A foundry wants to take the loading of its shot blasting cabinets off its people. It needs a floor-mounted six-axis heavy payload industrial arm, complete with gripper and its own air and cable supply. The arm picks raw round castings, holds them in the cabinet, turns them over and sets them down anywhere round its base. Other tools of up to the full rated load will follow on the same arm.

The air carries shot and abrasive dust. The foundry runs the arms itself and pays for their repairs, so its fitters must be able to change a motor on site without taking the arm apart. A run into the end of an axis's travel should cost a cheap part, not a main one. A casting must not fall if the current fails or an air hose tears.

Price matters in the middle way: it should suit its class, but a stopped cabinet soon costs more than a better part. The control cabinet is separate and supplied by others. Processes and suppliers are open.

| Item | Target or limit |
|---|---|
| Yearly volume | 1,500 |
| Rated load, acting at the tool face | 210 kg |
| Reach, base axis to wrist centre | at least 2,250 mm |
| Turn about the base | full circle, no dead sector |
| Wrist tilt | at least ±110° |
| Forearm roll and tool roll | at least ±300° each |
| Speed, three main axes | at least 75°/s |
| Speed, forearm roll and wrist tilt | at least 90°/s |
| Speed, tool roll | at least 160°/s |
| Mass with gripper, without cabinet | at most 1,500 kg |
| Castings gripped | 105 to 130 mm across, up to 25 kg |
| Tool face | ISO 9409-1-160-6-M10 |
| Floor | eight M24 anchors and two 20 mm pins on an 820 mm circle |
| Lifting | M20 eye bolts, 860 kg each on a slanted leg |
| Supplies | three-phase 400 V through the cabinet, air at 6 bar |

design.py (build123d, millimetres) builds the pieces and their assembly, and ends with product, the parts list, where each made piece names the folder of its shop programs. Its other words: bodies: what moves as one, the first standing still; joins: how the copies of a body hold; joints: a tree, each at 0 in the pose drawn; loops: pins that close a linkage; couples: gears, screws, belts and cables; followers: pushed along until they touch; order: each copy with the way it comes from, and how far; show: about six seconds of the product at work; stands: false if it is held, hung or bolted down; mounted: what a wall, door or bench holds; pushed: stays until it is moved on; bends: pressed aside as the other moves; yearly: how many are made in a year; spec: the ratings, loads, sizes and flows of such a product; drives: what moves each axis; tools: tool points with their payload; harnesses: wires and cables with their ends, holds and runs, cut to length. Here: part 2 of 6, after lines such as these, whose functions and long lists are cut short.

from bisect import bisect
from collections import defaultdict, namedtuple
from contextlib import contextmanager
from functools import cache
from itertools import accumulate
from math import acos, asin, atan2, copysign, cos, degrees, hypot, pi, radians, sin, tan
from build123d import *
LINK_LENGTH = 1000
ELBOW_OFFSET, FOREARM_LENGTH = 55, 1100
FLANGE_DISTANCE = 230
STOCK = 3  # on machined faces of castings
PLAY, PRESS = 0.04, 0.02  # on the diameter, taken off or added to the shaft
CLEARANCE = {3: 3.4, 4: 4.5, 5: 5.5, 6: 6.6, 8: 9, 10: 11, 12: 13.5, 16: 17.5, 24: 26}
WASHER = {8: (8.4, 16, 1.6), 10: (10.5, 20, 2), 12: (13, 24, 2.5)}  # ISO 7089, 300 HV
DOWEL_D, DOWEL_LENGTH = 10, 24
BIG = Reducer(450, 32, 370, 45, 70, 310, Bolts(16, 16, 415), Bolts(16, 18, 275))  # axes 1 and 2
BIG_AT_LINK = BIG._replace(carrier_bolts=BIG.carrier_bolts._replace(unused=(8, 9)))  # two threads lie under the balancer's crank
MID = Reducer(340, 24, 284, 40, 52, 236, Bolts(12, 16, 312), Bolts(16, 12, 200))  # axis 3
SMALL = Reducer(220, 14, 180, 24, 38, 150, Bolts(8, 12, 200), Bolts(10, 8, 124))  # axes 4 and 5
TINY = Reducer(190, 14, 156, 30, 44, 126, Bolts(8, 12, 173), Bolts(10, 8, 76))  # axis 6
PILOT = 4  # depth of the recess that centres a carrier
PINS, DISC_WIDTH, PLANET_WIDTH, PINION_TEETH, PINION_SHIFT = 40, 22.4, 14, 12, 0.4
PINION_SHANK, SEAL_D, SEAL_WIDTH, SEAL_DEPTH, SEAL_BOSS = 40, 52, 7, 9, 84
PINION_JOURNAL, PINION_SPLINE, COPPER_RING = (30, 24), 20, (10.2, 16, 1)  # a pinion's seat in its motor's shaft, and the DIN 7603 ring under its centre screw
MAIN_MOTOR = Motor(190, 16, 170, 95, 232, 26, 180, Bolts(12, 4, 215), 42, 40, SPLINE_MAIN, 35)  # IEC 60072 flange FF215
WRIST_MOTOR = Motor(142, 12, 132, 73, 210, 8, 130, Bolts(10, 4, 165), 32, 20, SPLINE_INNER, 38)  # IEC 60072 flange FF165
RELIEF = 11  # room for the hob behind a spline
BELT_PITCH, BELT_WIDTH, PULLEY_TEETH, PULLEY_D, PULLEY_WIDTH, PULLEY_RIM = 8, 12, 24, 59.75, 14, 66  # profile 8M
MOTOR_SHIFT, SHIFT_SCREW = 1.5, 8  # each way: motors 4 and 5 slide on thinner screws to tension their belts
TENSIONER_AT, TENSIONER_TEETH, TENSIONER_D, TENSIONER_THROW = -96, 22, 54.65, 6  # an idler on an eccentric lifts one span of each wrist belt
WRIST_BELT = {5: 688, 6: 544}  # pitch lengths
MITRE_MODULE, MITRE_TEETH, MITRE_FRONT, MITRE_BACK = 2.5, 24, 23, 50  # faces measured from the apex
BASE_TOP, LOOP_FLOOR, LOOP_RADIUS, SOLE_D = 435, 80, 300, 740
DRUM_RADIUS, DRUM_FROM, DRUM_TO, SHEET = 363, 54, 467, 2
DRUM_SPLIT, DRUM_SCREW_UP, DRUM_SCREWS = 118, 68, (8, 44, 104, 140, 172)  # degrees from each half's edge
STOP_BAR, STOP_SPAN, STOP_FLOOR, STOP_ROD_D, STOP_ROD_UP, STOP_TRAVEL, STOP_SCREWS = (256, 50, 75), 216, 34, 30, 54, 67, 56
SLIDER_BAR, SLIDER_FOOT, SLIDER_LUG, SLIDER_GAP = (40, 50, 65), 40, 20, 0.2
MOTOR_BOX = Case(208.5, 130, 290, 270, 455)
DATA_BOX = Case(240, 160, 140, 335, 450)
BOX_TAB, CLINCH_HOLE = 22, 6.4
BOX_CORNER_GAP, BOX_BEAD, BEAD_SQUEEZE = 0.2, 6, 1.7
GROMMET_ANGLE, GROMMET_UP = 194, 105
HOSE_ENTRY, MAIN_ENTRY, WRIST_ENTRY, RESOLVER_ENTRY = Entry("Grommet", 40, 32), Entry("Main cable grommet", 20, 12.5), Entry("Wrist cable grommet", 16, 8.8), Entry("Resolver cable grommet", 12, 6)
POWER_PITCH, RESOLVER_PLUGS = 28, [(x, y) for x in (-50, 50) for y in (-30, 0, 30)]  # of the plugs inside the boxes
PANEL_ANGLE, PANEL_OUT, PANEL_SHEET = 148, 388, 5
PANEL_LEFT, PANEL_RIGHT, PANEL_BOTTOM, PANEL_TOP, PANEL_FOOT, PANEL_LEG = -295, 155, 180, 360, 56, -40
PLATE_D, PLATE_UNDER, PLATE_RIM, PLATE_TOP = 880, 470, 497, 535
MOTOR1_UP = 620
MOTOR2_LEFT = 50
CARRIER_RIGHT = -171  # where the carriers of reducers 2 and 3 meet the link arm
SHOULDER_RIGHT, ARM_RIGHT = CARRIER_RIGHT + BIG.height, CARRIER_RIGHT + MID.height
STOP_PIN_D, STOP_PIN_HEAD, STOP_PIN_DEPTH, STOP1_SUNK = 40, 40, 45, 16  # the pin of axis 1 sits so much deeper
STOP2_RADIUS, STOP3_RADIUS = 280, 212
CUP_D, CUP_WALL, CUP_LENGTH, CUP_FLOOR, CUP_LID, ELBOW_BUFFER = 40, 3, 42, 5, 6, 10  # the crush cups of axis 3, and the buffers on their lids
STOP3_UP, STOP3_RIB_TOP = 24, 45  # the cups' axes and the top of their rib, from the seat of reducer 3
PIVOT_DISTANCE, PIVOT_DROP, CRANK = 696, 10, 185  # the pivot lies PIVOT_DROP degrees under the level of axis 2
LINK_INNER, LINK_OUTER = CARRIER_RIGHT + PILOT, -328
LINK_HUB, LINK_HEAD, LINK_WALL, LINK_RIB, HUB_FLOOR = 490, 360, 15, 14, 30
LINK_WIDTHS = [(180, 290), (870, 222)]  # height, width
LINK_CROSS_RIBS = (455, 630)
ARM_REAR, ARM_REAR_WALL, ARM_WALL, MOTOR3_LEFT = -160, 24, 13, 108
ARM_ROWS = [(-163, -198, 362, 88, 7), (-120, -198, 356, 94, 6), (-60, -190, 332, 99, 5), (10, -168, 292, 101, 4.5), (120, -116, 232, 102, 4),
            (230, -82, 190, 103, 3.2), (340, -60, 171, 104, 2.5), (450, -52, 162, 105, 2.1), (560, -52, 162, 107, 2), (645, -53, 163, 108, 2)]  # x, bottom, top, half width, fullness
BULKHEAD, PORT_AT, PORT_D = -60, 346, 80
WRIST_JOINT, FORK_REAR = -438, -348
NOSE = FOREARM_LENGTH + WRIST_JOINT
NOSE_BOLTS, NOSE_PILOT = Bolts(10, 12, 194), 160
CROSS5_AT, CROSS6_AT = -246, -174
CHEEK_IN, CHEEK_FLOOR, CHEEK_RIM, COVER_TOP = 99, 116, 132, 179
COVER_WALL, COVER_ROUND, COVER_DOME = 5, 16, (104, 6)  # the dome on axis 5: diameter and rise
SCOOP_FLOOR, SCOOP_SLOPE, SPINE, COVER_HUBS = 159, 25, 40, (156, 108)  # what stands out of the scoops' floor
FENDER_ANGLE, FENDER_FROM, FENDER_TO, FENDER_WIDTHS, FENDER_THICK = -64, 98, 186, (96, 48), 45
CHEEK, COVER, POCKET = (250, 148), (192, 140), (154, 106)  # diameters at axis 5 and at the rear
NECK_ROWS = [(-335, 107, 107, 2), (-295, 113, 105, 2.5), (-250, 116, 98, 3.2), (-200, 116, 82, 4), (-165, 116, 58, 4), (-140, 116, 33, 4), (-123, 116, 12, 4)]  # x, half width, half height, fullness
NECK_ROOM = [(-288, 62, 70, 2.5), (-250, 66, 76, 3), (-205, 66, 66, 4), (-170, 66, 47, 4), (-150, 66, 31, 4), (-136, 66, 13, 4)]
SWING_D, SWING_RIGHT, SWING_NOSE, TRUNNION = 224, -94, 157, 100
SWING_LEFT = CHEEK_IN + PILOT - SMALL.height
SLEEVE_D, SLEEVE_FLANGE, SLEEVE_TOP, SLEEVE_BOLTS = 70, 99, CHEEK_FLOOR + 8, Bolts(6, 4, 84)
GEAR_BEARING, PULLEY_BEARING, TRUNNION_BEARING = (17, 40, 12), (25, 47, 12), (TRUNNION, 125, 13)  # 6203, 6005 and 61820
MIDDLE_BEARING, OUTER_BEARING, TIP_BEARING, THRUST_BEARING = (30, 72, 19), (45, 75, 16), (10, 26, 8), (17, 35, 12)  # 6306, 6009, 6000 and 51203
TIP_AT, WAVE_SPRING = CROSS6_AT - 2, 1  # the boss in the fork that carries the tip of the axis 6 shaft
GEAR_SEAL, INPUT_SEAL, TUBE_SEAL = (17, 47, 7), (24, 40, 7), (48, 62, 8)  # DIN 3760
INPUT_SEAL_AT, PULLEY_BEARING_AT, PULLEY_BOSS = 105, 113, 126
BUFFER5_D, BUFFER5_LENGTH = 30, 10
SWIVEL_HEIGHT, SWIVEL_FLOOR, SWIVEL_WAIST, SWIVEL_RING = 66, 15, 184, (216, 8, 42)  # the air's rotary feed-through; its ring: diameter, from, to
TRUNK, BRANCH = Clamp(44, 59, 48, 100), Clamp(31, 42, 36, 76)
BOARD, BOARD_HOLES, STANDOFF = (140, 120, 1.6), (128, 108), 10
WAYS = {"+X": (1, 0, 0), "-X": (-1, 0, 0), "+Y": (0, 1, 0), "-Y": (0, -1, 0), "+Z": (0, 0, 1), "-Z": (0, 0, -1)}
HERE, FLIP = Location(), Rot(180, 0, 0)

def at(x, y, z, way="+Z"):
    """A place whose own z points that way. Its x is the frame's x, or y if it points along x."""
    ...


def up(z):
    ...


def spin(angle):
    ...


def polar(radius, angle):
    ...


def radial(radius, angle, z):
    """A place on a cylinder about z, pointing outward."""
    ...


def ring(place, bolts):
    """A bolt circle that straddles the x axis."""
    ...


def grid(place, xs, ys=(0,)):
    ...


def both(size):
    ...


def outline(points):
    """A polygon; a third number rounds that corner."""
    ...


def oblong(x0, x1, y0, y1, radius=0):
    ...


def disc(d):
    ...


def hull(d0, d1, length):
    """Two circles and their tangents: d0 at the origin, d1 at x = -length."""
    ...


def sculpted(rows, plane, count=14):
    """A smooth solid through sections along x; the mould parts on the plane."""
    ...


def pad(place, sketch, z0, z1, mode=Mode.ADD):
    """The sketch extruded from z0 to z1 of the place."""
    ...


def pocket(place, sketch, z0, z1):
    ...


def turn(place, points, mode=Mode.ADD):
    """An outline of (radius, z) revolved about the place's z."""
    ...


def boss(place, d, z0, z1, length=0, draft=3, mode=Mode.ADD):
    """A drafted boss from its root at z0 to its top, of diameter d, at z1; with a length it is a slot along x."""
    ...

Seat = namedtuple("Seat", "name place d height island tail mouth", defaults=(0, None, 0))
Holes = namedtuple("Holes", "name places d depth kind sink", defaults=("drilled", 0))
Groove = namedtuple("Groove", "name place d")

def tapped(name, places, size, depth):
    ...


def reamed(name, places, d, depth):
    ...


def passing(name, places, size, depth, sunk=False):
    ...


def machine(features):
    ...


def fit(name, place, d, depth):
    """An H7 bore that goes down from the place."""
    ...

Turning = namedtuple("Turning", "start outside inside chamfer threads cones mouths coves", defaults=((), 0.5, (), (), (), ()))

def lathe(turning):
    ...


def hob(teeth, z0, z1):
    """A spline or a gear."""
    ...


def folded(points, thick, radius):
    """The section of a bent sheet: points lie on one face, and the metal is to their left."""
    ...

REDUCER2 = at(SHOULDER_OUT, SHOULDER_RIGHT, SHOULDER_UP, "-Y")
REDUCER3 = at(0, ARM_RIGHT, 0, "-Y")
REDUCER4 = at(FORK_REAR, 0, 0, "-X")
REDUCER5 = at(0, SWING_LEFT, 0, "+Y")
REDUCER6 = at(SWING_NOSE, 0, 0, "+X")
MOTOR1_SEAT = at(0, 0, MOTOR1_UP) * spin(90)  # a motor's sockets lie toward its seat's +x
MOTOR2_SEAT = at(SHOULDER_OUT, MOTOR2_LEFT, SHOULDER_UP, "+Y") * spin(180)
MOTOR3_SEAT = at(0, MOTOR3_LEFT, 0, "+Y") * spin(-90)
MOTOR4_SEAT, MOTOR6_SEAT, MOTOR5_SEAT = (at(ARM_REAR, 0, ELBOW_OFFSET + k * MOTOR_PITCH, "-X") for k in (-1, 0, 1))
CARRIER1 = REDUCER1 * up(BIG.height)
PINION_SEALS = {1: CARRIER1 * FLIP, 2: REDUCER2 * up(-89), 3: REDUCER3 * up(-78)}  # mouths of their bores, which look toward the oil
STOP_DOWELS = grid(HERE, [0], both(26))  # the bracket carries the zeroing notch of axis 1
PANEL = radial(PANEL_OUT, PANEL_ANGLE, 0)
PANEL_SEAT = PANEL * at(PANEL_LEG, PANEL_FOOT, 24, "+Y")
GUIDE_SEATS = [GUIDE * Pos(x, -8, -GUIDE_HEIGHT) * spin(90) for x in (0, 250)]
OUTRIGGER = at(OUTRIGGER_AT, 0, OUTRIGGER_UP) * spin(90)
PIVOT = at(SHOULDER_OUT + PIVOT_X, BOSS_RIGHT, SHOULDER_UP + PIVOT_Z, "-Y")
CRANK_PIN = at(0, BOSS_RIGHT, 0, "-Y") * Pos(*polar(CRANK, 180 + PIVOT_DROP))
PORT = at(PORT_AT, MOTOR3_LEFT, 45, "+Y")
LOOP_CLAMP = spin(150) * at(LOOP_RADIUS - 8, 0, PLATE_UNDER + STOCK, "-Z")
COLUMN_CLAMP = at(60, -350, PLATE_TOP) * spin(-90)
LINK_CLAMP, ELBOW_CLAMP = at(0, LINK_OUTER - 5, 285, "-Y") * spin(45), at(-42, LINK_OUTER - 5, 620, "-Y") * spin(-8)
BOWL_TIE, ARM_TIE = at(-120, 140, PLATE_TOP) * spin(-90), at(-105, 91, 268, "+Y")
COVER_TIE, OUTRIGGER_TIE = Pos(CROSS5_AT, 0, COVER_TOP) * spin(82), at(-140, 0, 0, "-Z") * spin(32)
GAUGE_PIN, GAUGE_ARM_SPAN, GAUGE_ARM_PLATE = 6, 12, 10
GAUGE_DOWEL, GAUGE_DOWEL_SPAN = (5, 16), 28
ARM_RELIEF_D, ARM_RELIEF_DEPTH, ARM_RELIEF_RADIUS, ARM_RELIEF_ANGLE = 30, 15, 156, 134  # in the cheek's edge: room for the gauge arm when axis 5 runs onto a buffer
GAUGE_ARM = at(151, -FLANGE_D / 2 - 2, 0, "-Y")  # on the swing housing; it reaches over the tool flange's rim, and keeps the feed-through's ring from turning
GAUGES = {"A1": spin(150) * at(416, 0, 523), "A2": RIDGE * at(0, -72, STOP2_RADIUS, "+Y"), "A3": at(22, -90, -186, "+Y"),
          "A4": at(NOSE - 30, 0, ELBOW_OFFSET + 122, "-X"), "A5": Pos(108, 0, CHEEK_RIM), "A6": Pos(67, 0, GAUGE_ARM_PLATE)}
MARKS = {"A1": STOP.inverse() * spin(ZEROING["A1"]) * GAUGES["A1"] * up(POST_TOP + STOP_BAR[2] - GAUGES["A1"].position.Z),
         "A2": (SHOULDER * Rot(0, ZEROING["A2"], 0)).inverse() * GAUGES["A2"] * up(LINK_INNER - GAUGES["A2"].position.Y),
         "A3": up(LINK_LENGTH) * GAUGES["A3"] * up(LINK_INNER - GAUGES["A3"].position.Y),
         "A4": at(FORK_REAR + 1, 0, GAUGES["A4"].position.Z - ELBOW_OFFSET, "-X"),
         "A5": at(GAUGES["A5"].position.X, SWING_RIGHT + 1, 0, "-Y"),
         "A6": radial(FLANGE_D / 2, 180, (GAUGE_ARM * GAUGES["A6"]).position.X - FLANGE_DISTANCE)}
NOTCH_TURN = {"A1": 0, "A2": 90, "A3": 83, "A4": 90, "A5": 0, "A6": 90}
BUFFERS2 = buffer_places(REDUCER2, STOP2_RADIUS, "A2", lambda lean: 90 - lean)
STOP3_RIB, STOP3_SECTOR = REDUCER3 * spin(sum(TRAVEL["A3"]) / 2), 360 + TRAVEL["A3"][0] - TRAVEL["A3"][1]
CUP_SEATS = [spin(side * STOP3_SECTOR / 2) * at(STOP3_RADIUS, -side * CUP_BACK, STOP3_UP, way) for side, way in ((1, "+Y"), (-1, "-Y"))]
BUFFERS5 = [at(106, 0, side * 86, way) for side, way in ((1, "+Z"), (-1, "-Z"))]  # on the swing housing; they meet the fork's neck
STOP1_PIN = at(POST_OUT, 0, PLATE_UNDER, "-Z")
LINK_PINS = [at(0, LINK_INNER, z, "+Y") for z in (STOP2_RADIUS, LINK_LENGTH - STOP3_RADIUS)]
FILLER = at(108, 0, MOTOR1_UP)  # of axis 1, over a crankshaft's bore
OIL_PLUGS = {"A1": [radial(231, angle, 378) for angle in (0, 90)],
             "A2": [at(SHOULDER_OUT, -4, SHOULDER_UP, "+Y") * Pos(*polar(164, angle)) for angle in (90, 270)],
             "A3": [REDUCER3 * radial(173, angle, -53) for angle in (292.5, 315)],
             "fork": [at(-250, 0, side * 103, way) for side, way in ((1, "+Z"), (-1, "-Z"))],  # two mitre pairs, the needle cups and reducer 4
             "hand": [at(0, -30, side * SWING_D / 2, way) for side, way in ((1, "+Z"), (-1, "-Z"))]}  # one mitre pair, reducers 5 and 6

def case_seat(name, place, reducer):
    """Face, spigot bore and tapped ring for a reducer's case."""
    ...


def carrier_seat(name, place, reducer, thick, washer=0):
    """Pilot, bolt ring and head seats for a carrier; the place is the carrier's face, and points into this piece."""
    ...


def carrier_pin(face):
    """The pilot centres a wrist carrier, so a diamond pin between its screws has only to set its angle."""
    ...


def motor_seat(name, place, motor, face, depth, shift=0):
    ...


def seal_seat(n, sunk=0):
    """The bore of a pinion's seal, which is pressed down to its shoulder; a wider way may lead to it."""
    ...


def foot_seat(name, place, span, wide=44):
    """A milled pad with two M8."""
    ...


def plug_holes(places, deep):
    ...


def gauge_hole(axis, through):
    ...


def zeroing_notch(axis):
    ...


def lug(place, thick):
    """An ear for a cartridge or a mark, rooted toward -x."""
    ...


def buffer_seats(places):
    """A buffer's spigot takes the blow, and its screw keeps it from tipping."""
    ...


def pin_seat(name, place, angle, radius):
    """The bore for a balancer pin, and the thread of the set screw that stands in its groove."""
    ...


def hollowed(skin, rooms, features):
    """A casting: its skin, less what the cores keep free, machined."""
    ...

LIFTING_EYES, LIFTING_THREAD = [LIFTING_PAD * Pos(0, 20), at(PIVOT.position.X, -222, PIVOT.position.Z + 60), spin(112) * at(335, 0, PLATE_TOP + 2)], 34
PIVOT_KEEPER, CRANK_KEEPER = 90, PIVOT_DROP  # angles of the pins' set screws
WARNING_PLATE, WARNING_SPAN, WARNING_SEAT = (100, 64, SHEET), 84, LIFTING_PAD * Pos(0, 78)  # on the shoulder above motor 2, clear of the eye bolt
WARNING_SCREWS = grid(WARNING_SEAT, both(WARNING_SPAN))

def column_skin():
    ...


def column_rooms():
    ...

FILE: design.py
COLUMN_FIXTURE = [spin(angle) * at(300, 0, PLATE_TOP + 2) for angle in (65, 100, 125, 255, 295, 315)]
COLUMN_FEATURES = [
    Seat("hub face", CARRIER1 * up(-PILOT) * FLIP, BIG.carrier + 36, STOCK + 1),
    *carrier_seat("reducer 1", CARRIER1, BIG, PLATE_TOP - BASE_TOP - BIG.height),
    *seal_seat(1),
    *motor_seat("motor 1", MOTOR1_SEAT, MAIN_MOTOR, 256, 6), Seat("shaft room", up(PLATE_TOP - 4), 70, STOCK + 1),
    plug_holes([FILLER], 14), Holes("oil way", [FILLER], 12, MOTOR1_UP - BASE_TOP - BIG.height + 1),
    *case_seat("reducer 2", REDUCER2, BIG),
    *seal_seat(2, 17),
    *motor_seat("motor 2", MOTOR2_SEAT, MAIN_MOTOR, 254, 6),
    Seat("pivot face", PIVOT, 114, STOCK + 1), *pin_seat("pivot", PIVOT, PIVOT_KEEPER, 57),
    *buffer_seats(BUFFERS2),
    fit("stop pin", STOP1_PIN, STOP_PIN_D, STOP_PIN_DEPTH + STOP1_SUNK),
    *foot_seat("loop clamp", LOOP_CLAMP, TRUNK.span, 38), *foot_seat("column clamp", COLUMN_CLAMP, TRUNK.span),
    tapped("lifting eyes", LIFTING_EYES, 20, LIFTING_THREAD + 5), plug_holes(OIL_PLUGS["A2"], 30), gauge_hole("A1", 55), gauge_hole("A2", 26),
    Seat("tie post seat", BOWL_TIE, 30, STOCK), tapped("tie post", [BOWL_TIE], 8, 24), tapped("fixture holes", COLUMN_FIXTURE, 8, 26),
    tapped("warning plate", WARNING_SCREWS, 5, 8),
]


def make_column():
    return hollowed(column_skin(), column_rooms(), COLUMN_FEATURES)


def make_warning_plate():
    """Engraved: before motor 2 comes out, prop the arm, then let the oil down through the balancer's filling coupling until its gauge shows 0 bar."""
    long, wide, thick = WARNING_PLATE
    with BuildPart() as part:
        pad(HERE, oblong(*both(long), *both(wide), 4), 0, thick)
        machine([passing("screws", grid(up(thick), both(WARNING_SPAN)), 5, thick)])
    return part.part


# ================================================================ Link arm
LINK_FACE = at(0, LINK_INNER, 0, "-Y")  # x forward, y along the link, z into it
LINK_DEPTH = LINK_INNER - LINK_OUTER


def link_outline():
    (z0, w0), (z1, w1) = LINK_WIDTHS
    with BuildSketch() as sketch:
        Circle(LINK_HUB / 2)
        with Locations((0, LINK_LENGTH)):
            Circle(LINK_HEAD / 2)
        add(outline([(w0 / 2, z0), (w1 / 2, z1), (0, LINK_LENGTH), (-w1 / 2, z1), (-w0 / 2, z0), (0, 0)]))
        fillet([v for v in sketch.vertices() if 100 < v.Y < LINK_LENGTH / 2], 260)
        fillet([v for v in sketch.vertices() if 0.7 * LINK_LENGTH < v.Y < 0.95 * LINK_LENGTH], 70)
    return sketch.face()


@cache
def link_arm_skin():
    with BuildPart() as part:
        extrude(LINK_FACE * link_outline(), LINK_DEPTH, taper=1.2)
        fillet(part.faces().sort_by(Axis.Y)[0].edges(), 12)
        for height, d in ((0, LINK_HUB), (LINK_LENGTH, LINK_HEAD)):  # pockets for the carriers' bolt rings
            floor, r = PILOT + HUB_FLOOR + STOCK, d / 2 - 24
            turn(LINK_FACE * Pos(0, height), [(0, floor), (r - 6, floor, 14), (r, LINK_DEPTH + 1), (0, LINK_DEPTH + 1)], Mode.SUBTRACT)
            boss(LINK_FACE * Pos(0, height), d / 2 - 50, floor + 1, PILOT + 16, draft=30, mode=Mode.SUBTRACT)
        boss(CRANK_PIN, 84, -145, STOCK, draft=1.2)
        boss(LINK_CLAMP, 36, -8, STOCK, length=TRUNK.span)
        boss(ELBOW_CLAMP, 36, -8, STOCK, length=BRANCH.span)
    return part.part


@cache
def link_arm_rooms():
    """The open pockets between the ribs of the inner side."""
    star = LINK_CROSS_RIBS[0]
    with BuildSketch() as cells:
        add(link_outline())
        offset(amount=-LINK_WALL)
        Circle(LINK_HUB / 2 - 12, mode=Mode.SUBTRACT)
        with Locations((0, LINK_LENGTH)):
            Circle(LINK_HEAD / 2 - 12, mode=Mode.SUBTRACT)
        Rectangle(LINK_RIB, 2 * LINK_LENGTH, mode=Mode.SUBTRACT)
        with Locations(*((0, z) for z in LINK_CROSS_RIBS)):
            Rectangle(LINK_HUB, LINK_RIB, mode=Mode.SUBTRACT)
        for lean in (-38, 38):
            add(Pos(0, star) * spin(lean) * oblong(*both(LINK_RIB), -star, 0), mode=Mode.SUBTRACT)
        for place, way in zip(LINK_PINS, (90, -90)):
            add(Pos(0, place.position.Z) * spin(way) * hull(STOP_PIN_D + 28, STOP_PIN_D + 28, 60), mode=Mode.SUBTRACT)
        add(Pos(MARKS["A2"].position.X, MARKS["A2"].position.Z) * spin(90) * hull(24, 24, 60), mode=Mode.SUBTRACT)
    with BuildPart() as part:
        for cell in cells.faces():
            rounded = Face(cell.outer_wire().offset_2d(-9, Kind.INTERSECTION).offset_2d(9))
            extrude(LINK_FACE * up(-1) * rounded, LINK_DEPTH - LINK_WALL + 1, dir=WAYS["-Y"], taper=1.2)
        boss(CRANK_PIN * FLIP, 39, -10, 155, draft=1)
        for place in LINK_PINS:
            boss(place * FLIP, STOP_PIN_D - 12, -10, LINK_DEPTH - LINK_WALL, draft=1)
    return part.part


LINK_FIXTURE = grid(at(0, LINK_OUTER, 0, "-Y"), (-60, 60), (530, 690))
LINK_FEATURES = [
    *carrier_seat("reducer 2", at(0, CARRIER_RIGHT, 0, "-Y") * spin(PIVOT_DROP), BIG_AT_LINK, HUB_FLOOR),
    *carrier_seat("reducer 3", at(0, CARRIER_RIGHT, LINK_LENGTH, "-Y"), MID, HUB_FLOOR),
    Seat("crank face", CRANK_PIN, 92, STOCK + 1), *pin_seat("crank", CRANK_PIN, CRANK_KEEPER, 44),
    *(fit("stop pin", place, STOP_PIN_D, STOP_PIN_DEPTH) for place in LINK_PINS), zeroing_notch("A2"), zeroing_notch("A3"),
    *foot_seat("link clamp", LINK_CLAMP, TRUNK.span), *foot_seat("elbow clamp", ELBOW_CLAMP, BRANCH.span),
    tapped("fixture holes", LINK_FIXTURE, 8, 20),
]


def make_link_arm():
    return hollowed(link_arm_skin(), link_arm_rooms(), LINK_FEATURES)


# ================================================================ Forearm
AXIS4 = at(0, 0, ELBOW_OFFSET, "+X")  # its z is the distance from the elbow
NOSE_FACE = AXIS4 * up(NOSE)
NOSE_DOWEL, BRIDGE_FACE = Pos(NOSE_BOLTS.circle / 2, 0), BULKHEAD - 6
RIB_TOP = STOP3_RIB * Pos(STOP3_RADIUS + 7, 0, STOP3_RIB_TOP) * spin(90)  # its x runs along the stop's rib


def stop_rib_plan(*corners):
    """An outline from corners on one side, each given beside and ahead of a crush cup's seat, with its radius."""
    half = [(*tuple((CUP_SEATS[0] * Pos(x, 0, z)).position)[:2], radius) for x, z, radius in corners]
    return outline([*half, *((x, -y, radius) for x, y, radius in reversed(half))])


def stop_rib():
    """Its ends are square to the crush cups. It stands on an apron, which grows out of the reducer's ring and spreads the blow over the wall"""
    rib, apron = stop_rib_plan((-34, 0, 10), (28, 0, 8), (28, -30, 40)), stop_rib_plan((-62, 112, 8), (35, 12, 16), (35, -33, 47))
    with BuildPart() as part:
        pad(HERE, rib, -2, STOP3_RIB_TOP)
        extrude(up(3) * rib, -5, taper=-45)
        extrude(up(-2) * apron, -80, taper=-8)
    return STOP3_RIB * part.part


@cache
def forearm_skin():
    with BuildPart() as part:
        add(sculpted(ARM_ROWS, Plane.XZ))
        turn(AXIS4, [(0, NOSE - 44), (102, NOSE - 44), (SMALL.d / 2, NOSE - 34), (SMALL.d / 2, NOSE + STOCK), (0, NOSE + STOCK)])
        turn(REDUCER3, [(0, -100), (MID.d / 2 + 4, -100, 20), (MID.d / 2 + 1, STOCK), (0, STOCK)])
        loft([MOTOR3_SEAT * up(-70) * oblong(*both(208), *both(208), 30), MOTOR3_SEAT * up(STOCK) * oblong(*both(198), *both(198), 26)])
        boss(PORT, PORT_D + 20, -30, STOCK, draft=12)
        add(stop_rib())
        for place in GUIDE_SEATS:
            boss(place, 36, -85 if place.position.X > 0 else -30, STOCK, length=60, draft=6)
        boss(OUTRIGGER, 40, -20, STOCK, length=50, draft=6)
        lug(GAUGES["A3"] * spin(NOTCH_TURN["A3"]), 26)
        lug(GAUGES["A4"] * spin(-90), 28)
    return part.part


@cache
def forearm_rooms():
    """Belt room and shaft tunnel, and the oil room of reducer 3"""
    rows = [(x, z0 + ARM_WALL + 1, z1 - ARM_WALL - 2, half - ARM_WALL, fullness) for x, z0, z1, half, fullness in ARM_ROWS]
    with BuildPart() as part:
        add(sculpted(rows, Plane.XZ))
        pad(AXIS4, oblong(-200, 200, -400, 400), ARM_REAR + ARM_REAR_WALL, NOSE - 36, Mode.INTERSECT)
        pocket(AXIS4, oblong(-200, 200, -56, 56), BRIDGE_FACE - STOCK, BULKHEAD + 22)  # bridge for the outer shaft's bearing
        turn(REDUCER3, [(0, -81), (158, -81, 12), (160, -45), (176, -36), (176, 0), (0, 0)], Mode.SUBTRACT)
        pocket(MOTOR3_SEAT, oblong(*both(190), *both(190), 26), -36, 0)
        pocket(STOP3_RIB * at(0, 0, 0, "-Y"), outline([(110, 0), (110, -40), (250, -40), (310, -28), (310, 0)]), -150, 160)  # a thicker wall behind the stop's rib
        boss(RIB_TOP, 22, -95, -22, length=106)  # the rib is cored out from inside
        boss(PINION_SEALS[3] * FLIP, SEAL_BOSS, 0, SEAL_DEPTH + 4, mode=Mode.SUBTRACT)
        pad(AXIS4, disc(66), BRIDGE_FACE - 10, BULKHEAD + 30)
        pad(AXIS4, disc(NOSE_PILOT - 2 * STOCK), NOSE - 40, NOSE + 10)
        for seat in (MOTOR4_SEAT, MOTOR5_SEAT, MOTOR6_SEAT):
            pad(seat, disc(WRIST_MOTOR.spigot - 2 * STOCK), -ARM_REAR_WALL - 1, 10)
        pad(MOTOR3_SEAT, disc(64), -40, 10)
        pad(PORT, disc(PORT_D - 2 * STOCK), -35, 10)
        boss(REDUCER3 * FLIP, MID.spigot - 30, -10, 66, draft=8)
        pad(PINION_SEALS[3], disc(PINION_SHANK + 4), -20, 25)
    return part.part


ARM_FIXTURE = [at(x, 110, z, "+Y") for x, z in ((-20, 240), (270, 115))]
FOREARM_FEATURES = [
    *case_seat("reducer 3", REDUCER3, MID),
    *seal_seat(3, 12),
    *motor_seat("motor 3", MOTOR3_SEAT, MAIN_MOTOR, 268, 6),
    Seat("rear face", at(ARM_REAR, 0, 274, "-X") * spin(-90), 146, 18, tail=(146, 438)),
    *(f for n, seat, shift in ((4, MOTOR4_SEAT, MOTOR_SHIFT), (5, MOTOR5_SEAT, MOTOR_SHIFT), (6, MOTOR6_SEAT, 0)) for f in motor_seat(f"motor {n}", seat, WRIST_MOTOR, 0, 6, shift)[1:]),
    Seat("bridge face", AXIS4 * up(BRIDGE_FACE) * FLIP, 86, BRIDGE_FACE - ARM_REAR - ARM_REAR_WALL),
    fit("outer shaft bearing", AXIS4 * up(BRIDGE_FACE) * FLIP, OUTER_BEARING[1], BULKHEAD - BRIDGE_FACE + OUTER_BEARING[2]), Groove("circlip", AXIS4 * up(BULKHEAD) * FLIP, OUTER_BEARING[1]),
    reamed("wrist dowel", [NOSE_FACE * NOSE_DOWEL], DOWEL_D, DOWEL_LENGTH / 2 + 2),
    Seat("nose face", NOSE_FACE, SMALL.d + 6, STOCK + 1), fit("wrist pilot", NOSE_FACE, NOSE_PILOT, 10), tapped("wrist screws", ring(NOSE_FACE, NOSE_BOLTS), 10, 23),
    Seat("port face", PORT, PORT_D + 26, STOCK + 1), fit("inspection port", PORT, PORT_D, 14),
    tapped("crush cups", [STOP3_RIB * seat for seat in CUP_SEATS], 8, 18),
    *(f for place in GUIDE_SEATS for f in foot_seat("hose guide", place, 60)), *foot_seat("outrigger", OUTRIGGER, 50, 48),
    plug_holes(OIL_PLUGS["A3"], 16), Holes("oil ways", OIL_PLUGS["A3"], 12, 47), gauge_hole("A3", 28), gauge_hole("A4", 30),
    Seat("tie post seat", ARM_TIE, 30, 12), tapped("tie post", [ARM_TIE], 8, 18),
    Holes("fixture holes", ARM_FIXTURE + [place * up(-220) * FLIP for place in ARM_FIXTURE], 8.5, 60),
]


def make_forearm():
    return hollowed(forearm_skin(), forearm_rooms(), FOREARM_FEATURES)


# ================================================================ Wrist castings
LEFT, RIGHT = at(0, 0, 0, "+Y"), at(0, 0, 0, "-Y")  # z is the distance from the wrist's middle
CHEEK_LENGTH = -CROSS5_AT
COVER_SCREWS = [Pos(x, 0) * Pos(*polar((COVER[k] + POCKET[k]) / 4, side * angle))
                for side in (1, -1) for k, x, angle in ((0, 0, 32), (0, 0, 96), (1, CROSS5_AT, 96), (1, CROSS5_AT, 152))]
COVER_SCREWS += [Pos((COVER_SCREWS[k].position + COVER_SCREWS[k + 1].position) / 2) for k in (1, 5)]
CHEEK_SCREWS = [Pos(x, side * y) for x, y in ((-238, 38), (-276, 18)) for side in (1, -1)]
CHEEK_DOWELS = grid(up(CHEEK_IN), [-210], both(108))  # in fork and cheek, each is reamed in one clamping with the seat on axis 5
BELT_SPAN = {5: -CROSS5_AT, 6: -CROSS6_AT}


def belt_lift(n):
    """How far the idler lifts a belt of nominal length: a point on an ellipse round the two pulleys. Each belt is 4 longer than the straight way,
    so it goes on slack; from the nominal length the eccentric then takes 1.9 off or adds 2.4."""
    span = BELT_SPAN[n]
    lifted = WRIST_BELT[n] - PULLEY_TEETH * BELT_PITCH - span
    return round(((lifted ** 2 - span ** 2) * (1 - ((span + 2 * TENSIONER_AT) / lifted) ** 2)) ** 0.5 / 2, 1)


TENSIONERS = {n: Pos(TENSIONER_AT, (PULLEY_D - TENSIONER_D) / 2 + belt_lift(n), CHEEK_FLOOR) for n in WRIST_BELT}
TENSIONER_SCREW = Pos(TENSIONER_THROW, 0)


def cheek_outline(sizes, inset=0):
    return hull(sizes[0] - 2 * inset, sizes[1] - 2 * inset, CHEEK_LENGTH)


def cheek(place):
    """A cheek, which rounds off from its inner face toward the cover."""
    levels = [(CHEEK_IN, 0), (CHEEK_IN + 12, 0.08), (CHEEK_IN + 22, 0.25), (CHEEK_IN + 30, 0.55), (CHEEK_RIM + STOCK, 0.88)]
    loft([place * up(z) * cheek_outline([a + (b - a) * t for a, b in zip(CHEEK, COVER)]) for z, t in levels])


def belt_room(place, mode):
    loft([place * up(CHEEK_FLOOR + 2) * cheek_outline(POCKET, 0.5), place * up(CHEEK_RIM + 10) * cheek_outline(POCKET)], mode=mode)


def cartridge_seat(name, place, depth, room=0):
    floor = place * up(CHEEK_FLOOR)
    return [Seat(f"{name} face", floor, SLEEVE_FLANGE + 2, STOCK + 1), fit(f"{name} bore", floor, SLEEVE_D + room, depth), tapped(f"{name} screws", ring(floor, SLEEVE_BOLTS), 6, 11)]


def cover_seat(place, n):
    rim, screw = place * up(CHEEK_RIM), place * TENSIONERS[n] * TENSIONER_SCREW
    return [Seat("cover face", rim, COVER[0] + 30, STOCK + 1, tail=(COVER[1] + 10, CHEEK_LENGTH)), tapped("cover screws", [rim * p for p in COVER_SCREWS], 6, 14),
            Seat("tensioner seat", screw, 45, STOCK + 1), tapped("tensioner screw", [screw], 8, 16)]


def neck(rows):
    return sculpted([(x, -wide, wide, high, fullness) for x, wide, high, fullness in rows], Plane.XY, 12)


TIP_SEAT, MIDDLE_CLIP = at(TIP_AT, 0, 0, "-X"), at(CROSS5_AT - MITRE_BACK - MIDDLE_BEARING[2], 0, 0, "-X")


@cache
def fork_skin():
    with BuildPart() as part:
        add(neck(NECK_ROWS))
        turn(REDUCER4, [(0, STOCK), (SMALL.d / 2, STOCK), (SMALL.d / 2, -26, 4), (96, -34), (0, -34)])
        pocket(RIGHT, cheek_outline((CHEEK[0] + 90, CHEEK[1] + 4)), CHEEK_IN + STOCK, 130)
        cheek(LEFT)
        lug(MARKS["A4"] * spin(-90), 20)
        for place in OIL_PLUGS["fork"]:
            boss(place, 32, -18, 0, draft=10)
    return part.part


@cache
def fork_rooms():
    """The mitre gears' room with its three mouths, and the belt room"""
    with BuildPart() as part:
        add(neck(NECK_ROOM))
        turn(REDUCER4, [(0, 10), (SMALL.spigot / 2 - STOCK, 10), (SMALL.spigot / 2 - STOCK, -22), (30, -22), (30, -70), (0, -70)])
        pad(LEFT * Pos(CROSS5_AT, 0), disc(SLEEVE_D - 2 * STOCK), 40, 125)
        pad(RIGHT * Pos(CROSS6_AT, 0), disc(SLEEVE_D - 2 * STOCK), 40, 110)
        belt_room(LEFT, Mode.ADD)
        boss(LEFT, 62, CHEEK_FLOOR, PULLEY_BOSS + STOCK, mode=Mode.SUBTRACT)
        boss(TIP_SEAT, 38, -44, 0, draft=1.5, mode=Mode.SUBTRACT)
    return part.part


FORK_FIXTURE = [LEFT * Pos(*polar(SMALL.carrier_bolts.circle / 2, angle), CHEEK_FLOOR + STOCK) for angle in range(0, 360, 90)]  # the carrier covers them
FORK_FEATURES = [
    passing("fixture holes", FORK_FIXTURE, 6, 22),
    *case_seat("reducer 4", REDUCER4, SMALL),
    fit("middle shaft bearing", REDUCER4 * up(-25), MIDDLE_BEARING[1], CROSS5_AT - MITRE_BACK - FORK_REAR - 25), Groove("circlip", MIDDLE_CLIP, MIDDLE_BEARING[1]),
    Seat("gear passage", REDUCER4 * up(-62), 66, 11),
    Holes("tip bearing", [TIP_SEAT], TIP_BEARING[1], TIP_BEARING[2] + WAVE_SPRING, "bored"),
    Seat("cheek joint", RIGHT * up(CHEEK_IN), CHEEK[0] + 90, 15, tail=(CHEEK[1] + 4, CHEEK_LENGTH)),
    fit("cross shaft 6 bore", RIGHT * Pos(CROSS6_AT, 0, CHEEK_IN), SLEEVE_D, 70),
    tapped("cheek screws", [RIGHT * up(CHEEK_IN) * p for p in CHEEK_SCREWS], 12, 24), reamed("cheek dowels", [RIGHT * p for p in CHEEK_DOWELS], DOWEL_D, DOWEL_LENGTH / 2 + 2),
    *cover_seat(LEFT, 5), *cartridge_seat("cross shaft 5", LEFT * Pos(CROSS5_AT, 0), 68),
    *carrier_seat("reducer 5", LEFT * up(CHEEK_IN + PILOT), SMALL, CHEEK_FLOOR - CHEEK_IN - PILOT, WASHER[10][1]),
    reamed("carrier pin", [carrier_pin(LEFT * up(CHEEK_FLOOR + 2))], DOWEL_D, 17),
    Seat("bearing face", LEFT * up(PULLEY_BOSS), 70, STOCK + 1), fit("pulley bearing", LEFT * up(PULLEY_BOSS), PULLEY_BEARING[1], PULLEY_BOSS - PULLEY_BEARING_AT + 1),
    Holes("shaft passage", [LEFT * up(PULLEY_BEARING_AT - 1)], 25, 14), Holes("input seal", [LEFT * up(PULLEY_BEARING_AT - 1)], INPUT_SEAL[1], INPUT_SEAL[2], "bored"),
    plug_holes(OIL_PLUGS["fork"], 14), Holes("oil ways", OIL_PLUGS["fork"], 12, 34), zeroing_notch("A4"),
]


def make_fork():
    return hollowed(fork_skin(), fork_rooms(), FORK_FEATURES)


FENDER = up(CHEEK_RIM) * spin(FENDER_ANGLE)
FENDER_SCREWS = grid(HERE, [FENDER_FROM + 10], both(40))


@cache
def cheek_casting():
    """The right cheek is a piece of its own, so that the left one's inner face can be milled"""
    with BuildPart() as part:
        cheek(HERE)
        belt_room(HERE, Mode.SUBTRACT)
        for place in (GAUGES["A5"], *(FENDER * screw for screw in FENDER_SCREWS)):
            boss(place, 22, -28, STOCK)
        loft([up(CHEEK_IN - STOCK) * cheek_outline(CHEEK, -0.1), up(CHEEK_IN) * cheek_outline(CHEEK)])
    return part.part


CHEEK_FEATURES = [
    Seat("joint face", at(0, 0, CHEEK_IN, "-Z"), CHEEK[0] + 6, STOCK + 1, tail=(CHEEK[1] + 6, CHEEK_LENGTH)),
    *cover_seat(HERE, 6), *cartridge_seat("cross shaft 6", Pos(CROSS6_AT, 0), 18, room=0.2),  # the fork's bore centres this cartridge
    reamed("dowels", [p * FLIP for p in CHEEK_DOWELS], DOWEL_D, DOWEL_LENGTH / 2 + 1),
    fit("trunnion bearing", at(0, 0, CHEEK_IN, "-Z"), TRUNNION_BEARING[1], TRUNNION_BEARING[2]),
    Seat("trunnion passage", at(0, 0, CHEEK_FLOOR + 2.5, "-Z"), 118, 7),
    *(Seat("gauge arm relief", at(*polar(ARM_RELIEF_RADIUS, side * ARM_RELIEF_ANGLE), CHEEK_IN + ARM_RELIEF_DEPTH, "-Z"), ARM_RELIEF_D, ARM_RELIEF_DEPTH + 1) for side in (1, -1)),
    *(Seat("head seat", up(CHEEK_FLOOR) * p, WASHER[12][1] + 2, STOCK + 1) for p in CHEEK_SCREWS), passing("cheek screws", [up(CHEEK_FLOOR) * p for p in CHEEK_SCREWS], 12, 18),
    Seat("cartridge seat", GAUGES["A5"], 28, STOCK + 1), gauge_hole("A5", 35),
    *(Seat("fender seat", FENDER * p, 28, STOCK + 1) for p in FENDER_SCREWS), tapped("fender screws", [FENDER * p for p in FENDER_SCREWS], 8, 18),
]


def make_cheek():
    with BuildPart() as part:
        add(cheek_casting())
        machine(CHEEK_FEATURES)
    return part.part


COVER_FROM, COVER_FLANGE = CHEEK_RIM + 1, 8


def scoop(inset):
    """One of the two hollows beside the cover's spine; it widens toward the cover's edge."""
    grow = inset * tan(radians(45 - SCOOP_SLOPE / 2))
    (front, rear), inner = (d / 2 - grow for d in COVER_HUBS), SPINE / 2 - grow
    with BuildSketch() as sketch:
        add(oblong(CROSS5_AT, 0, inner, 100))
        Circle(front, mode=Mode.SUBTRACT)
        with Locations((CROSS5_AT, 0)):
            Circle(rear, mode=Mode.SUBTRACT)
        add([spin(45) * oblong(0, 150, 0, front), Pos(CROSS5_AT, 0) * spin(-45) * oblong(-150, 0, 0, rear)], mode=Mode.SUBTRACT)
        fillet(sketch.vertices().group_by(Axis.Y)[0], 16 + grow)
    with BuildPart() as part:
        extrude(up(SCOOP_FLOOR - inset) * sketch.face(), 30, dir=(0, 0, 1), taper=-SCOOP_SLOPE)
        fillet([edge for edge in part.faces().sort_by(Axis.Z)[0].edges() if edge.center().Y < 85], 5 + inset)
    return part.part

def cover_hood(inset):
    """The cover's skin, or the room under it: a domed hub on axis 5 and a round end behind, joined by a spine between two scoops."""
    foot, top, (dome, rise) = COVER_FROM - 2, COVER_TOP - inset, COVER_DOME
    with BuildPart() as part:
        extrude(up(foot) * cheek_outline(POCKET, inset - 2), top - foot, taper=7)
        fillet(part.faces().sort_by(Axis.Z)[-1].edges(), COVER_ROUND - inset)
        add([scoop(inset), scoop(inset).mirror(Plane.XZ)], mode=Mode.SUBTRACT)
        fillet(part.edges(Select.NEW), 3 if inset else 5)
        with BuildSketch(Plane.XZ):
            with BuildLine():
                TangentArc((0, top + rise), (dome / 2, top), tangent=(1, 0))
                Polyline((dome / 2, top), (0, top), (0, top + rise))
            make_face()
        revolve(axis=Axis.Z)
    return part.part


@cache
def belt_cover_casting():
    with BuildPart() as part:
        add(cover_hood(0))
        extrude(up(COVER_FROM - 2) * cheek_outline(COVER), COVER_FLANGE + 3, taper=3)
        add(cover_hood(COVER_WALL), mode=Mode.SUBTRACT)
        boss(COVER_TIE * FLIP, 14, 1, 20)
    return part.part


BELT_COVER_FEATURES = [
    Seat("joint face", at(0, 0, COVER_FROM, "-Z"), COVER[0] + 6, STOCK, tail=(COVER[1] + 6, CHEEK_LENGTH)),
    *(Seat("head seat", up(COVER_FROM + COVER_FLANGE) * p, 13, 2) for p in COVER_SCREWS),
    passing("cover screws", [up(COVER_FROM + COVER_FLANGE) * p for p in COVER_SCREWS], 6, COVER_FLANGE + 1),
    tapped("tie post", [COVER_TIE], 8, 13),  # it also takes a puller, to lift the cover off its gasket
]


def make_belt_cover():
    with BuildPart() as part:
        add(belt_cover_casting())
        machine(BELT_COVER_FEATURES)
    return part.part


AXIS6 = at(0, 0, 0, "+X")


@cache
def swing_housing_skin():
    r = SWING_D / 2
    with BuildPart() as part:
        turn(AXIS6, [(0, 40), (84, 40), (84, 118, 10), (TINY.d / 2, 140, 4), (TINY.d / 2, SWING_NOSE + STOCK), (0, SWING_NOSE + STOCK)])
        pocket(LEFT, disc(SMALL.d + 10), SWING_LEFT - 2, 120)
        turn(LEFT, [(0, SWING_RIGHT - STOCK), (r - 3, SWING_RIGHT - STOCK, 16), (r, 0), (r - 2, SWING_LEFT + STOCK), (0, SWING_LEFT + STOCK)])
        boss(RIGHT, TRUNNION + 2 * STOCK + 4, 90, CHEEK_FLOOR + STOCK)
        boss(MARKS["A5"], 20, -16, 0)
        boss(GAUGE_ARM * spin(90), 12, -22, STOCK, length=GAUGE_DOWEL_SPAN, draft=1.5)
        for place in BUFFERS5:
            boss(place, BUFFER5_D + 2, -10, 0)
    return part.part


@cache
def swing_housing_rooms():
    """The room of the last mitre pair, open to both reducers and the support bearing"""
    with BuildPart() as part:
        turn(LEFT, [(0, -130), (32, -130), (32, -72), (84, -72, 14), (SMALL.spigot / 2 - STOCK, 30), (SMALL.spigot / 2 - STOCK, 80), (0, 80)])
        turn(Pos(0, -14) * AXIS6, [(0, 30), (57, 30), (54, 99, 10), (0, 99)])
        turn(AXIS6, [(0, 60), (32, 60), (32, CHEEK_FLOOR + STOCK), (56, CHEEK_FLOOR + STOCK), (60, 129), (TINY.spigot / 2 - STOCK, 129), (TINY.spigot / 2 - STOCK, 170), (0, 170)])
    return part.part


SWING_FEATURES = [
    Seat("reducer 5 face", REDUCER5, SMALL.d + 4, STOCK + 1), *case_seat("reducer 5", REDUCER5, SMALL)[1:],
    *case_seat("reducer 6", REDUCER6, TINY), *cartridge_seat("input shaft 6", AXIS6, 44),
    Seat("side face", RIGHT * up(-SWING_RIGHT), SWING_D, 26, island=TRUNNION + 8), Seat("trunnion", RIGHT * up(CHEEK_IN), TRUNNION + 50, 21, island=TRUNNION + PRESS),
    *cartridge_seat("bend shaft", RIGHT, 48),
    Seat("gauge arm seat", GAUGE_ARM, 46, STOCK + 1), tapped("gauge arm screws", grid(GAUGE_ARM * spin(90), both(GAUGE_ARM_SPAN)), 6, 13),
    reamed("gauge arm dowels", grid(GAUGE_ARM * spin(90), both(GAUGE_DOWEL_SPAN)), GAUGE_DOWEL[0], GAUGE_DOWEL[1] / 2 + 2), zeroing_notch("A5"),
    plug_holes(OIL_PLUGS["hand"], 16), Holes("oil ways", OIL_PLUGS["hand"], 12, 32), tapped("buffers", BUFFERS5, 8, 14),
]


def make_swing_housing():
    return hollowed(swing_housing_skin(), swing_housing_rooms(), SWING_FEATURES)


# ================================================================ Sheet metal of the base
UPRIGHT = at(0, 0, 0, "-Y")  # a sketch in x and z
DRUM_OUT = DRUM_RADIUS + SHEET
DRUM_GAP = 0.1  # degrees at each edge of a half


def box_place(case):
    return radial(case.out, case.angle, case.up)


def tab_angle(case):
    return degrees(asin((case.width / 2 + 13) / DRUM_OUT))


def box_screws(case):
    """On the tabs, in the base's frame."""
    return [radial(DRUM_OUT + SHEET, case.angle + side * tab_angle(case), case.up + y) for side in (-1, 1) for y in both(case.height / 2)]


def cable_entries():
    """Grommet, angle and height of each way through the drum. Behind the boxes each cable has its own, in line with its plug"""
    return [(HOSE_ENTRY, GROMMET_ANGLE, GROMMET_UP),
            *((MAIN_ENTRY if n <= 3 else WRIST_ENTRY, MOTOR_BOX.angle, MOTOR_BOX.up + POWER_PITCH * (n - 3.5)) for n in range(1, 7)),
            *((RESOLVER_ENTRY, DATA_BOX.angle + degrees(atan2(x, DATA_BOX.out - 40)), DATA_BOX.up - y) for x, y in RESOLVER_PLUGS)]


def drum_openings(rear):
    """Angle from the half's first edge, height and sketch of each opening."""
    openings = [(angle, DRUM_SCREW_UP, disc(CLEARANCE[6])) for angle in DRUM_SCREWS]
    if rear:
        openings += [(angle - DRUM_SPLIT, z, disc(entry.hole)) for entry, angle, z in cable_entries()]
        for case in (MOTOR_BOX, DATA_BOX):
            openings += [(case.angle - DRUM_SPLIT + side * tab_angle(case), case.up + y, disc(CLINCH_HOLE)) for side in (-1, 1) for y in both(case.height / 2)]
    return openings


def drum_half(rear):
    with BuildPart() as part:
        revolve(spin(DRUM_GAP) * UPRIGHT * oblong(DRUM_RADIUS, DRUM_OUT, DRUM_FROM, DRUM_TO), Axis.Z, 180 - 2 * DRUM_GAP)
        for angle, z, sketch in drum_openings(rear):
            pocket(radial(DRUM_RADIUS, angle, z), sketch, -2 * SHEET, 2 * SHEET)
    return part.part


def make_front_drum():
    return drum_half(rear=False)


def make_rear_drum():
    return drum_half(rear=True)


def tray(case):
    """A box that is open toward the drum, with two tabs that lie on it. The sides lap over the ends."""
    x, y, lean, ease = case.width / 2 - SHEET, case.height / 2 - SHEET, radians(tab_angle(case)), 2 * SHEET + 1
    tangent = lambda across: (across, (DRUM_OUT - abs(across) * sin(lean)) / cos(lean) - case.out)
    rim = tangent(x)[1] + 2 * SHEET
    with BuildPart() as part:
        pad(AXIS6, folded([(-y, -110), (-y, -SHEET), (y, -SHEET), (y, -110)], SHEET, SHEET), *both(case.width - 2 * ease))
        for angle in (0, 180):
            pad(spin(angle), oblong(*both(2 * (x - BOX_CORNER_GAP)), y, y + SHEET), -110, -ease)
        pocket(at(0, 0, -case.out, "-Y"), disc(2 * DRUM_OUT + 2), *both(case.height + 2))
        pad(UPRIGHT, folded([(-x, rim), (-x, -SHEET), (x, -SHEET), (x, rim)], SHEET, SHEET), *both(case.height - 2 * ease))
        for angle in (0, 180):
            pad(spin(angle), oblong(x, x + SHEET, *both(case.height)), rim, -ease)
            pad(spin(angle) * UPRIGHT, folded([(x, rim), tangent(x), tangent(x + BOX_TAB)], SHEET, SHEET), *both(case.height / 2 + BOX_TAB))
        machine([passing("tab screws", [box_place(case).inverse() * place * up(1) for place in box_screws(case)], 5, SHEET + 2)])
    return part.part


def box_seal(case):
    """Foamed in place: a bead in each corner, and one round the rim, which the drum squeezes by 28%"""
    wide, high, drum = case.width - 2 * SHEET, case.height - 2 * SHEET, at(0, 0, -case.out, "-Y")
    with BuildPart() as part:
        pad(HERE, oblong(*both(wide + SHEET), *both(high)) - oblong(*both(wide + SHEET - 2 * BOX_BEAD), *both(high - 2 * BOX_BEAD)), -110, 0)
        pad(drum, disc(2 * (DRUM_OUT - BEAD_SQUEEZE + BOX_BEAD)), *both(high), Mode.INTERSECT)
        for corner in grid(HERE, both(wide - BOX_BEAD), both(high - BOX_BEAD)):
            pad(corner, oblong(*both(BOX_BEAD), *both(BOX_BEAD)), -110, -SHEET)
        pocket(drum, disc(2 * (DRUM_OUT - BEAD_SQUEEZE)), *both(high))
        add(tray(case), mode=Mode.SUBTRACT)
    return part.part


def make_motor_box_seal():
    return box_seal(MOTOR_BOX)


def make_data_box_seal():
    return box_seal(DATA_BOX)


EARTH_STUD = at(40, -115, 0, "-Z")
POWER_SOCKET, POWER_SOCKET_SCREWS = (36, 180), grid(HERE, both(32), both(204))
DATA_SOCKET = at(0, -DATA_BOX.height / 2, -50, "-Y")
DATA_SOCKET_SCREWS = grid(HERE, both(38))
BOARD_SCREWS = grid(HERE, both(BOARD_HOLES[0]), (*both(BOARD_HOLES[1]), 0))


def make_motor_box():
    with BuildPart() as part:
        add(tray(MOTOR_BOX))
        pocket(HERE, oblong(*both(POWER_SOCKET[0] + 1), *both(POWER_SOCKET[1] + 1), 3), -SHEET, 0)
        machine([Holes("socket screws", POWER_SOCKET_SCREWS, CLINCH_HOLE, SHEET), Holes("earth stud", [EARTH_STUD * FLIP], 5, SHEET)])
    return part.part


def make_data_box():
    with BuildPart() as part:
        add(tray(DATA_BOX))
        machine([Holes("standoffs", BOARD_SCREWS, 4.2, SHEET), Holes("socket", [DATA_SOCKET], 21, SHEET),
                 Holes("socket screws", [DATA_SOCKET * p for p in DATA_SOCKET_SCREWS], CLINCH_HOLE, SHEET)])
    return part.part


def make_resolver_board():
    with BuildPart() as part:
        pad(HERE, oblong(*both(BOARD[0]), *both(BOARD[1])), 0, BOARD[2])
        with Locations(*BOARD_SCREWS):
            Hole(1.6)
    return part.part


# Units on the valve panel: middle, and span of their two M5 screws
Fitting = namedtuple("Fitting", "x y span")
DUCTS = [Fitting(-78, y, 412) for y in (204, 240)]
SERVICE_UNIT, VALVE, INLET, TERMINAL_BOX = Fitting(20, 310, 230), Fitting(PANEL_LEG - 6, 132, 110), Fitting(-240, 150, 70), Fitting(218, 308, 104)


def fitting_screws(fitting, z):
    return grid(Pos(fitting.x, fitting.y, z), both(fitting.span))


PANEL_THREADS = tapped("fittings", [p for f in (*DUCTS, SERVICE_UNIT, VALVE, INLET, TERMINAL_BOX) for p in fitting_screws(f, PANEL_SHEET)], 5, PANEL_SHEET + 3)
PANEL_HOLES = [passing("foot", grid(PANEL.inverse() * PANEL_SEAT * up(PANEL_SHEET), both(90)), 8, PANEL_SHEET), PANEL_THREADS]


def make_valve_panel():
    leg0, leg1 = PANEL_LEG - 70, PANEL_LEG + 62
    with BuildPart() as part:
        pad(HERE, outline([(PANEL_LEFT, 128, 6), (-190, 128, 6), (-190, PANEL_BOTTOM, 6), (leg0, PANEL_BOTTOM, 6), (leg0, 100), (leg1, 100), (leg1, PANEL_BOTTOM, 6),
                           (PANEL_RIGHT, PANEL_BOTTOM, 6), (PANEL_RIGHT, 272, 6), (280, 272, 6), (280, PANEL_TOP, 6), (PANEL_LEFT, PANEL_TOP, 6)]), 0, PANEL_SHEET)
        pad(AXIS6, folded([(PANEL_FOOT, 38), (PANEL_FOOT, 0), (100, 0)], PANEL_SHEET, 1.5 * PANEL_SHEET), leg0, leg1)
        machine(PANEL_HOLES)
    return part.part


# ================================================================ Trailing stop of axis 1
# The controller's limits end the travel. The stops hold a drive that runs on at jogging speed (13 J) and then pushes with its peak torque;
# after a crash at full speed they are bent, and are renewed. The peak of 16000 N m presses with 40 kN: 160 MPa in the ductile iron post,
# 380 MPa in the bracket and 460 MPa in the rod (both tempered, 650 to yield), and 44 kN in a screw. The pins of axes 2 and 3 see 290 MPa.
STOP_OUTSIDE = STOP_BAR[0] / 2
STOP_SCREW = at(STOP_OUTSIDE - 7, 0, STOP_BAR[2])
STOP_BRACKET_HOLES = [passing("post screws", grid(up(STOP_FLOOR), both(STOP_SCREWS)), 16, STOP_FLOOR + 1, sunk=True),
                      Holes("rod", [at(side * STOP_OUTSIDE, 0, STOP_ROD_UP, way) for side, way in ((1, "+X"), (-1, "-X"))], STOP_ROD_D + 0.25, STOP_OUTSIDE - STOP_SPAN / 2 + 1),
                      tapped("set screw", [STOP_SCREW], 5, 9), reamed("dowels", [place * FLIP for place in STOP_DOWELS], DOWEL_D, DOWEL_LENGTH / 2 + 2)]
STOP_ROD = Turning(-STOP_OUTSIDE, [(STOP_ROD_D, STOP_OUTSIDE - 10), (22, STOP_OUTSIDE - 4), (STOP_ROD_D, STOP_OUTSIDE)])  # the set screw stands in its groove
STANDING = Align.CENTER, Align.CENTER, Align.MIN


def make_stop_bracket():
    with BuildPart() as part:
        Box(*STOP_BAR, align=STANDING)
        pocket(HERE, oblong(*both(STOP_SPAN), *both(STOP_BAR[1])), STOP_FLOOR, STOP_BAR[2])
        machine([*STOP_BRACKET_HOLES, zeroing_notch("A1")])
    return part.part


def turned(turning, features=(), splines=()):
    with BuildPart() as part:
        lathe(turning)
        for gear, z0, z1 in splines:
            hob(gear, z0, z1)
        if features:
            machine(features)
    return part.part


def make_stop_rod():
    return turned(STOP_ROD)


SLIDER_HOLES = [Holes("rod", [at(SLIDER_BAR[0] / 2, 0, STOP_ROD_UP - STOP_FLOOR - SLIDER_GAP, "+X")], STOP_ROD_D + 0.25, SLIDER_BAR[0] + 1, sink=STOP_ROD_D + 1.5)]


def make_stop_slider():
    with BuildPart() as part:
        Box(*SLIDER_BAR[:2], SLIDER_FOOT, align=STANDING)
        Box(SLIDER_LUG, *SLIDER_BAR[1:], align=STANDING)
        machine(SLIDER_HOLES)
    return part.part


STOP_PIN = Turning(-STOP_PIN_DEPTH, [(STOP_PIN_D + 2 * PRESS, STOP_PIN_HEAD)], chamfer=1)
GAUGE = Turning(-9, [(10 + 2 * PRESS, 0), (16, 6), (13, 16)])
GAUGE_BORE = [reamed("guide", [up(16)], GAUGE_PIN, 27)]


def make_stop_pin():
    return turned(STOP_PIN)


# Axis 3: the drive's peak presses a cup squarely onto its rib with 65 kN, which is 186 MPa in the cup's wall and 105 MPa at the rib's root.
# In a crash at full speed (550 J with the payload) the wall folds at about 100 kN, and can take 1600 J: the casting sees 160 MPa (T6 yields at 180), and the cup is renewed.
CUP_BORE = CUP_D - 2 * CUP_WALL
CRUSH_CUP = Turning(0, [(CUP_D, CUP_LENGTH)], [(0, CUP_FLOOR), (24, CUP_FLOOR + 1), (CUP_BORE, CUP_LENGTH)])
CUP_HOLES = [passing("screw", [FLIP], 8, CUP_FLOOR + 3)]
LID = Turning(-5, [(CUP_BORE + 3 * PRESS, 0), (CUP_D, CUP_LID)])
LID_HOLES = [tapped("buffer", [up(CUP_LID)], 10, CUP_LID + 8)]


def make_crush_cup():
    return turned(CRUSH_CUP, CUP_HOLES)


def make_cup_lid():
    return turned(LID, LID_HOLES)


def make_zeroing_cartridge():
    return turned(GAUGE, GAUGE_BORE)


SWIVEL_FLAT = radial(-GAUGE_ARM.position.Y, 180, sum(SWIVEL_RING[1:]) / 2)
STAY_SCREW = Pos(FLANGE_DISTANCE + SWIVEL_FLAT.position.Z - GAUGE_ARM.position.X, 0, GAUGE_ARM_PLATE)
GAUGE_ARM_HOLES = [passing("screws", grid(up(GAUGE_ARM_PLATE) * spin(90), both(GAUGE_ARM_SPAN)), 6, GAUGE_ARM_PLATE + 1), gauge_hole("A6", GAUGE_ARM_PLATE + 2),
                   reamed("dowels", grid(up(GAUGE_ARM_PLATE) * spin(90), both(GAUGE_DOWEL_SPAN)), GAUGE_DOWEL[0], GAUGE_ARM_PLATE + 2), passing("stay", [STAY_SCREW], 6, GAUGE_ARM_PLATE + 1)]


def gauge_arm_outline():
    tip, half = STAY_SCREW.position.X + 11, GAUGE_DOWEL_SPAN / 2 + 7
    return outline([(-6, -half, 6), (tip, -11, 6), (tip, 11, 6), (-6, half, 6)])


def make_gauge_arm():
    with BuildPart() as part:
        pad(HERE, gauge_arm_outline(), 0, GAUGE_ARM_PLATE)
        machine(GAUGE_ARM_HOLES)
    return part.part


# ================================================================ Input pinions; z runs from the motor's flange
PLANET1 = MOTOR1_UP - BASE_TOP + BIG.spigot_length + 2  # where the planets begin
PLANET2 = MOTOR2_LEFT - SHOULDER_RIGHT - BIG.spigot_length - 2 - PLANET_WIDTH
PLANET3 = MOTOR3_LEFT - ARM_RIGHT - MID.spigot_length - 2 - PLANET_WIDTH
PINION_FROM = MAIN_MOTOR.nose - PINION_JOURNAL[1] - RELIEF - PINION_SPLINE
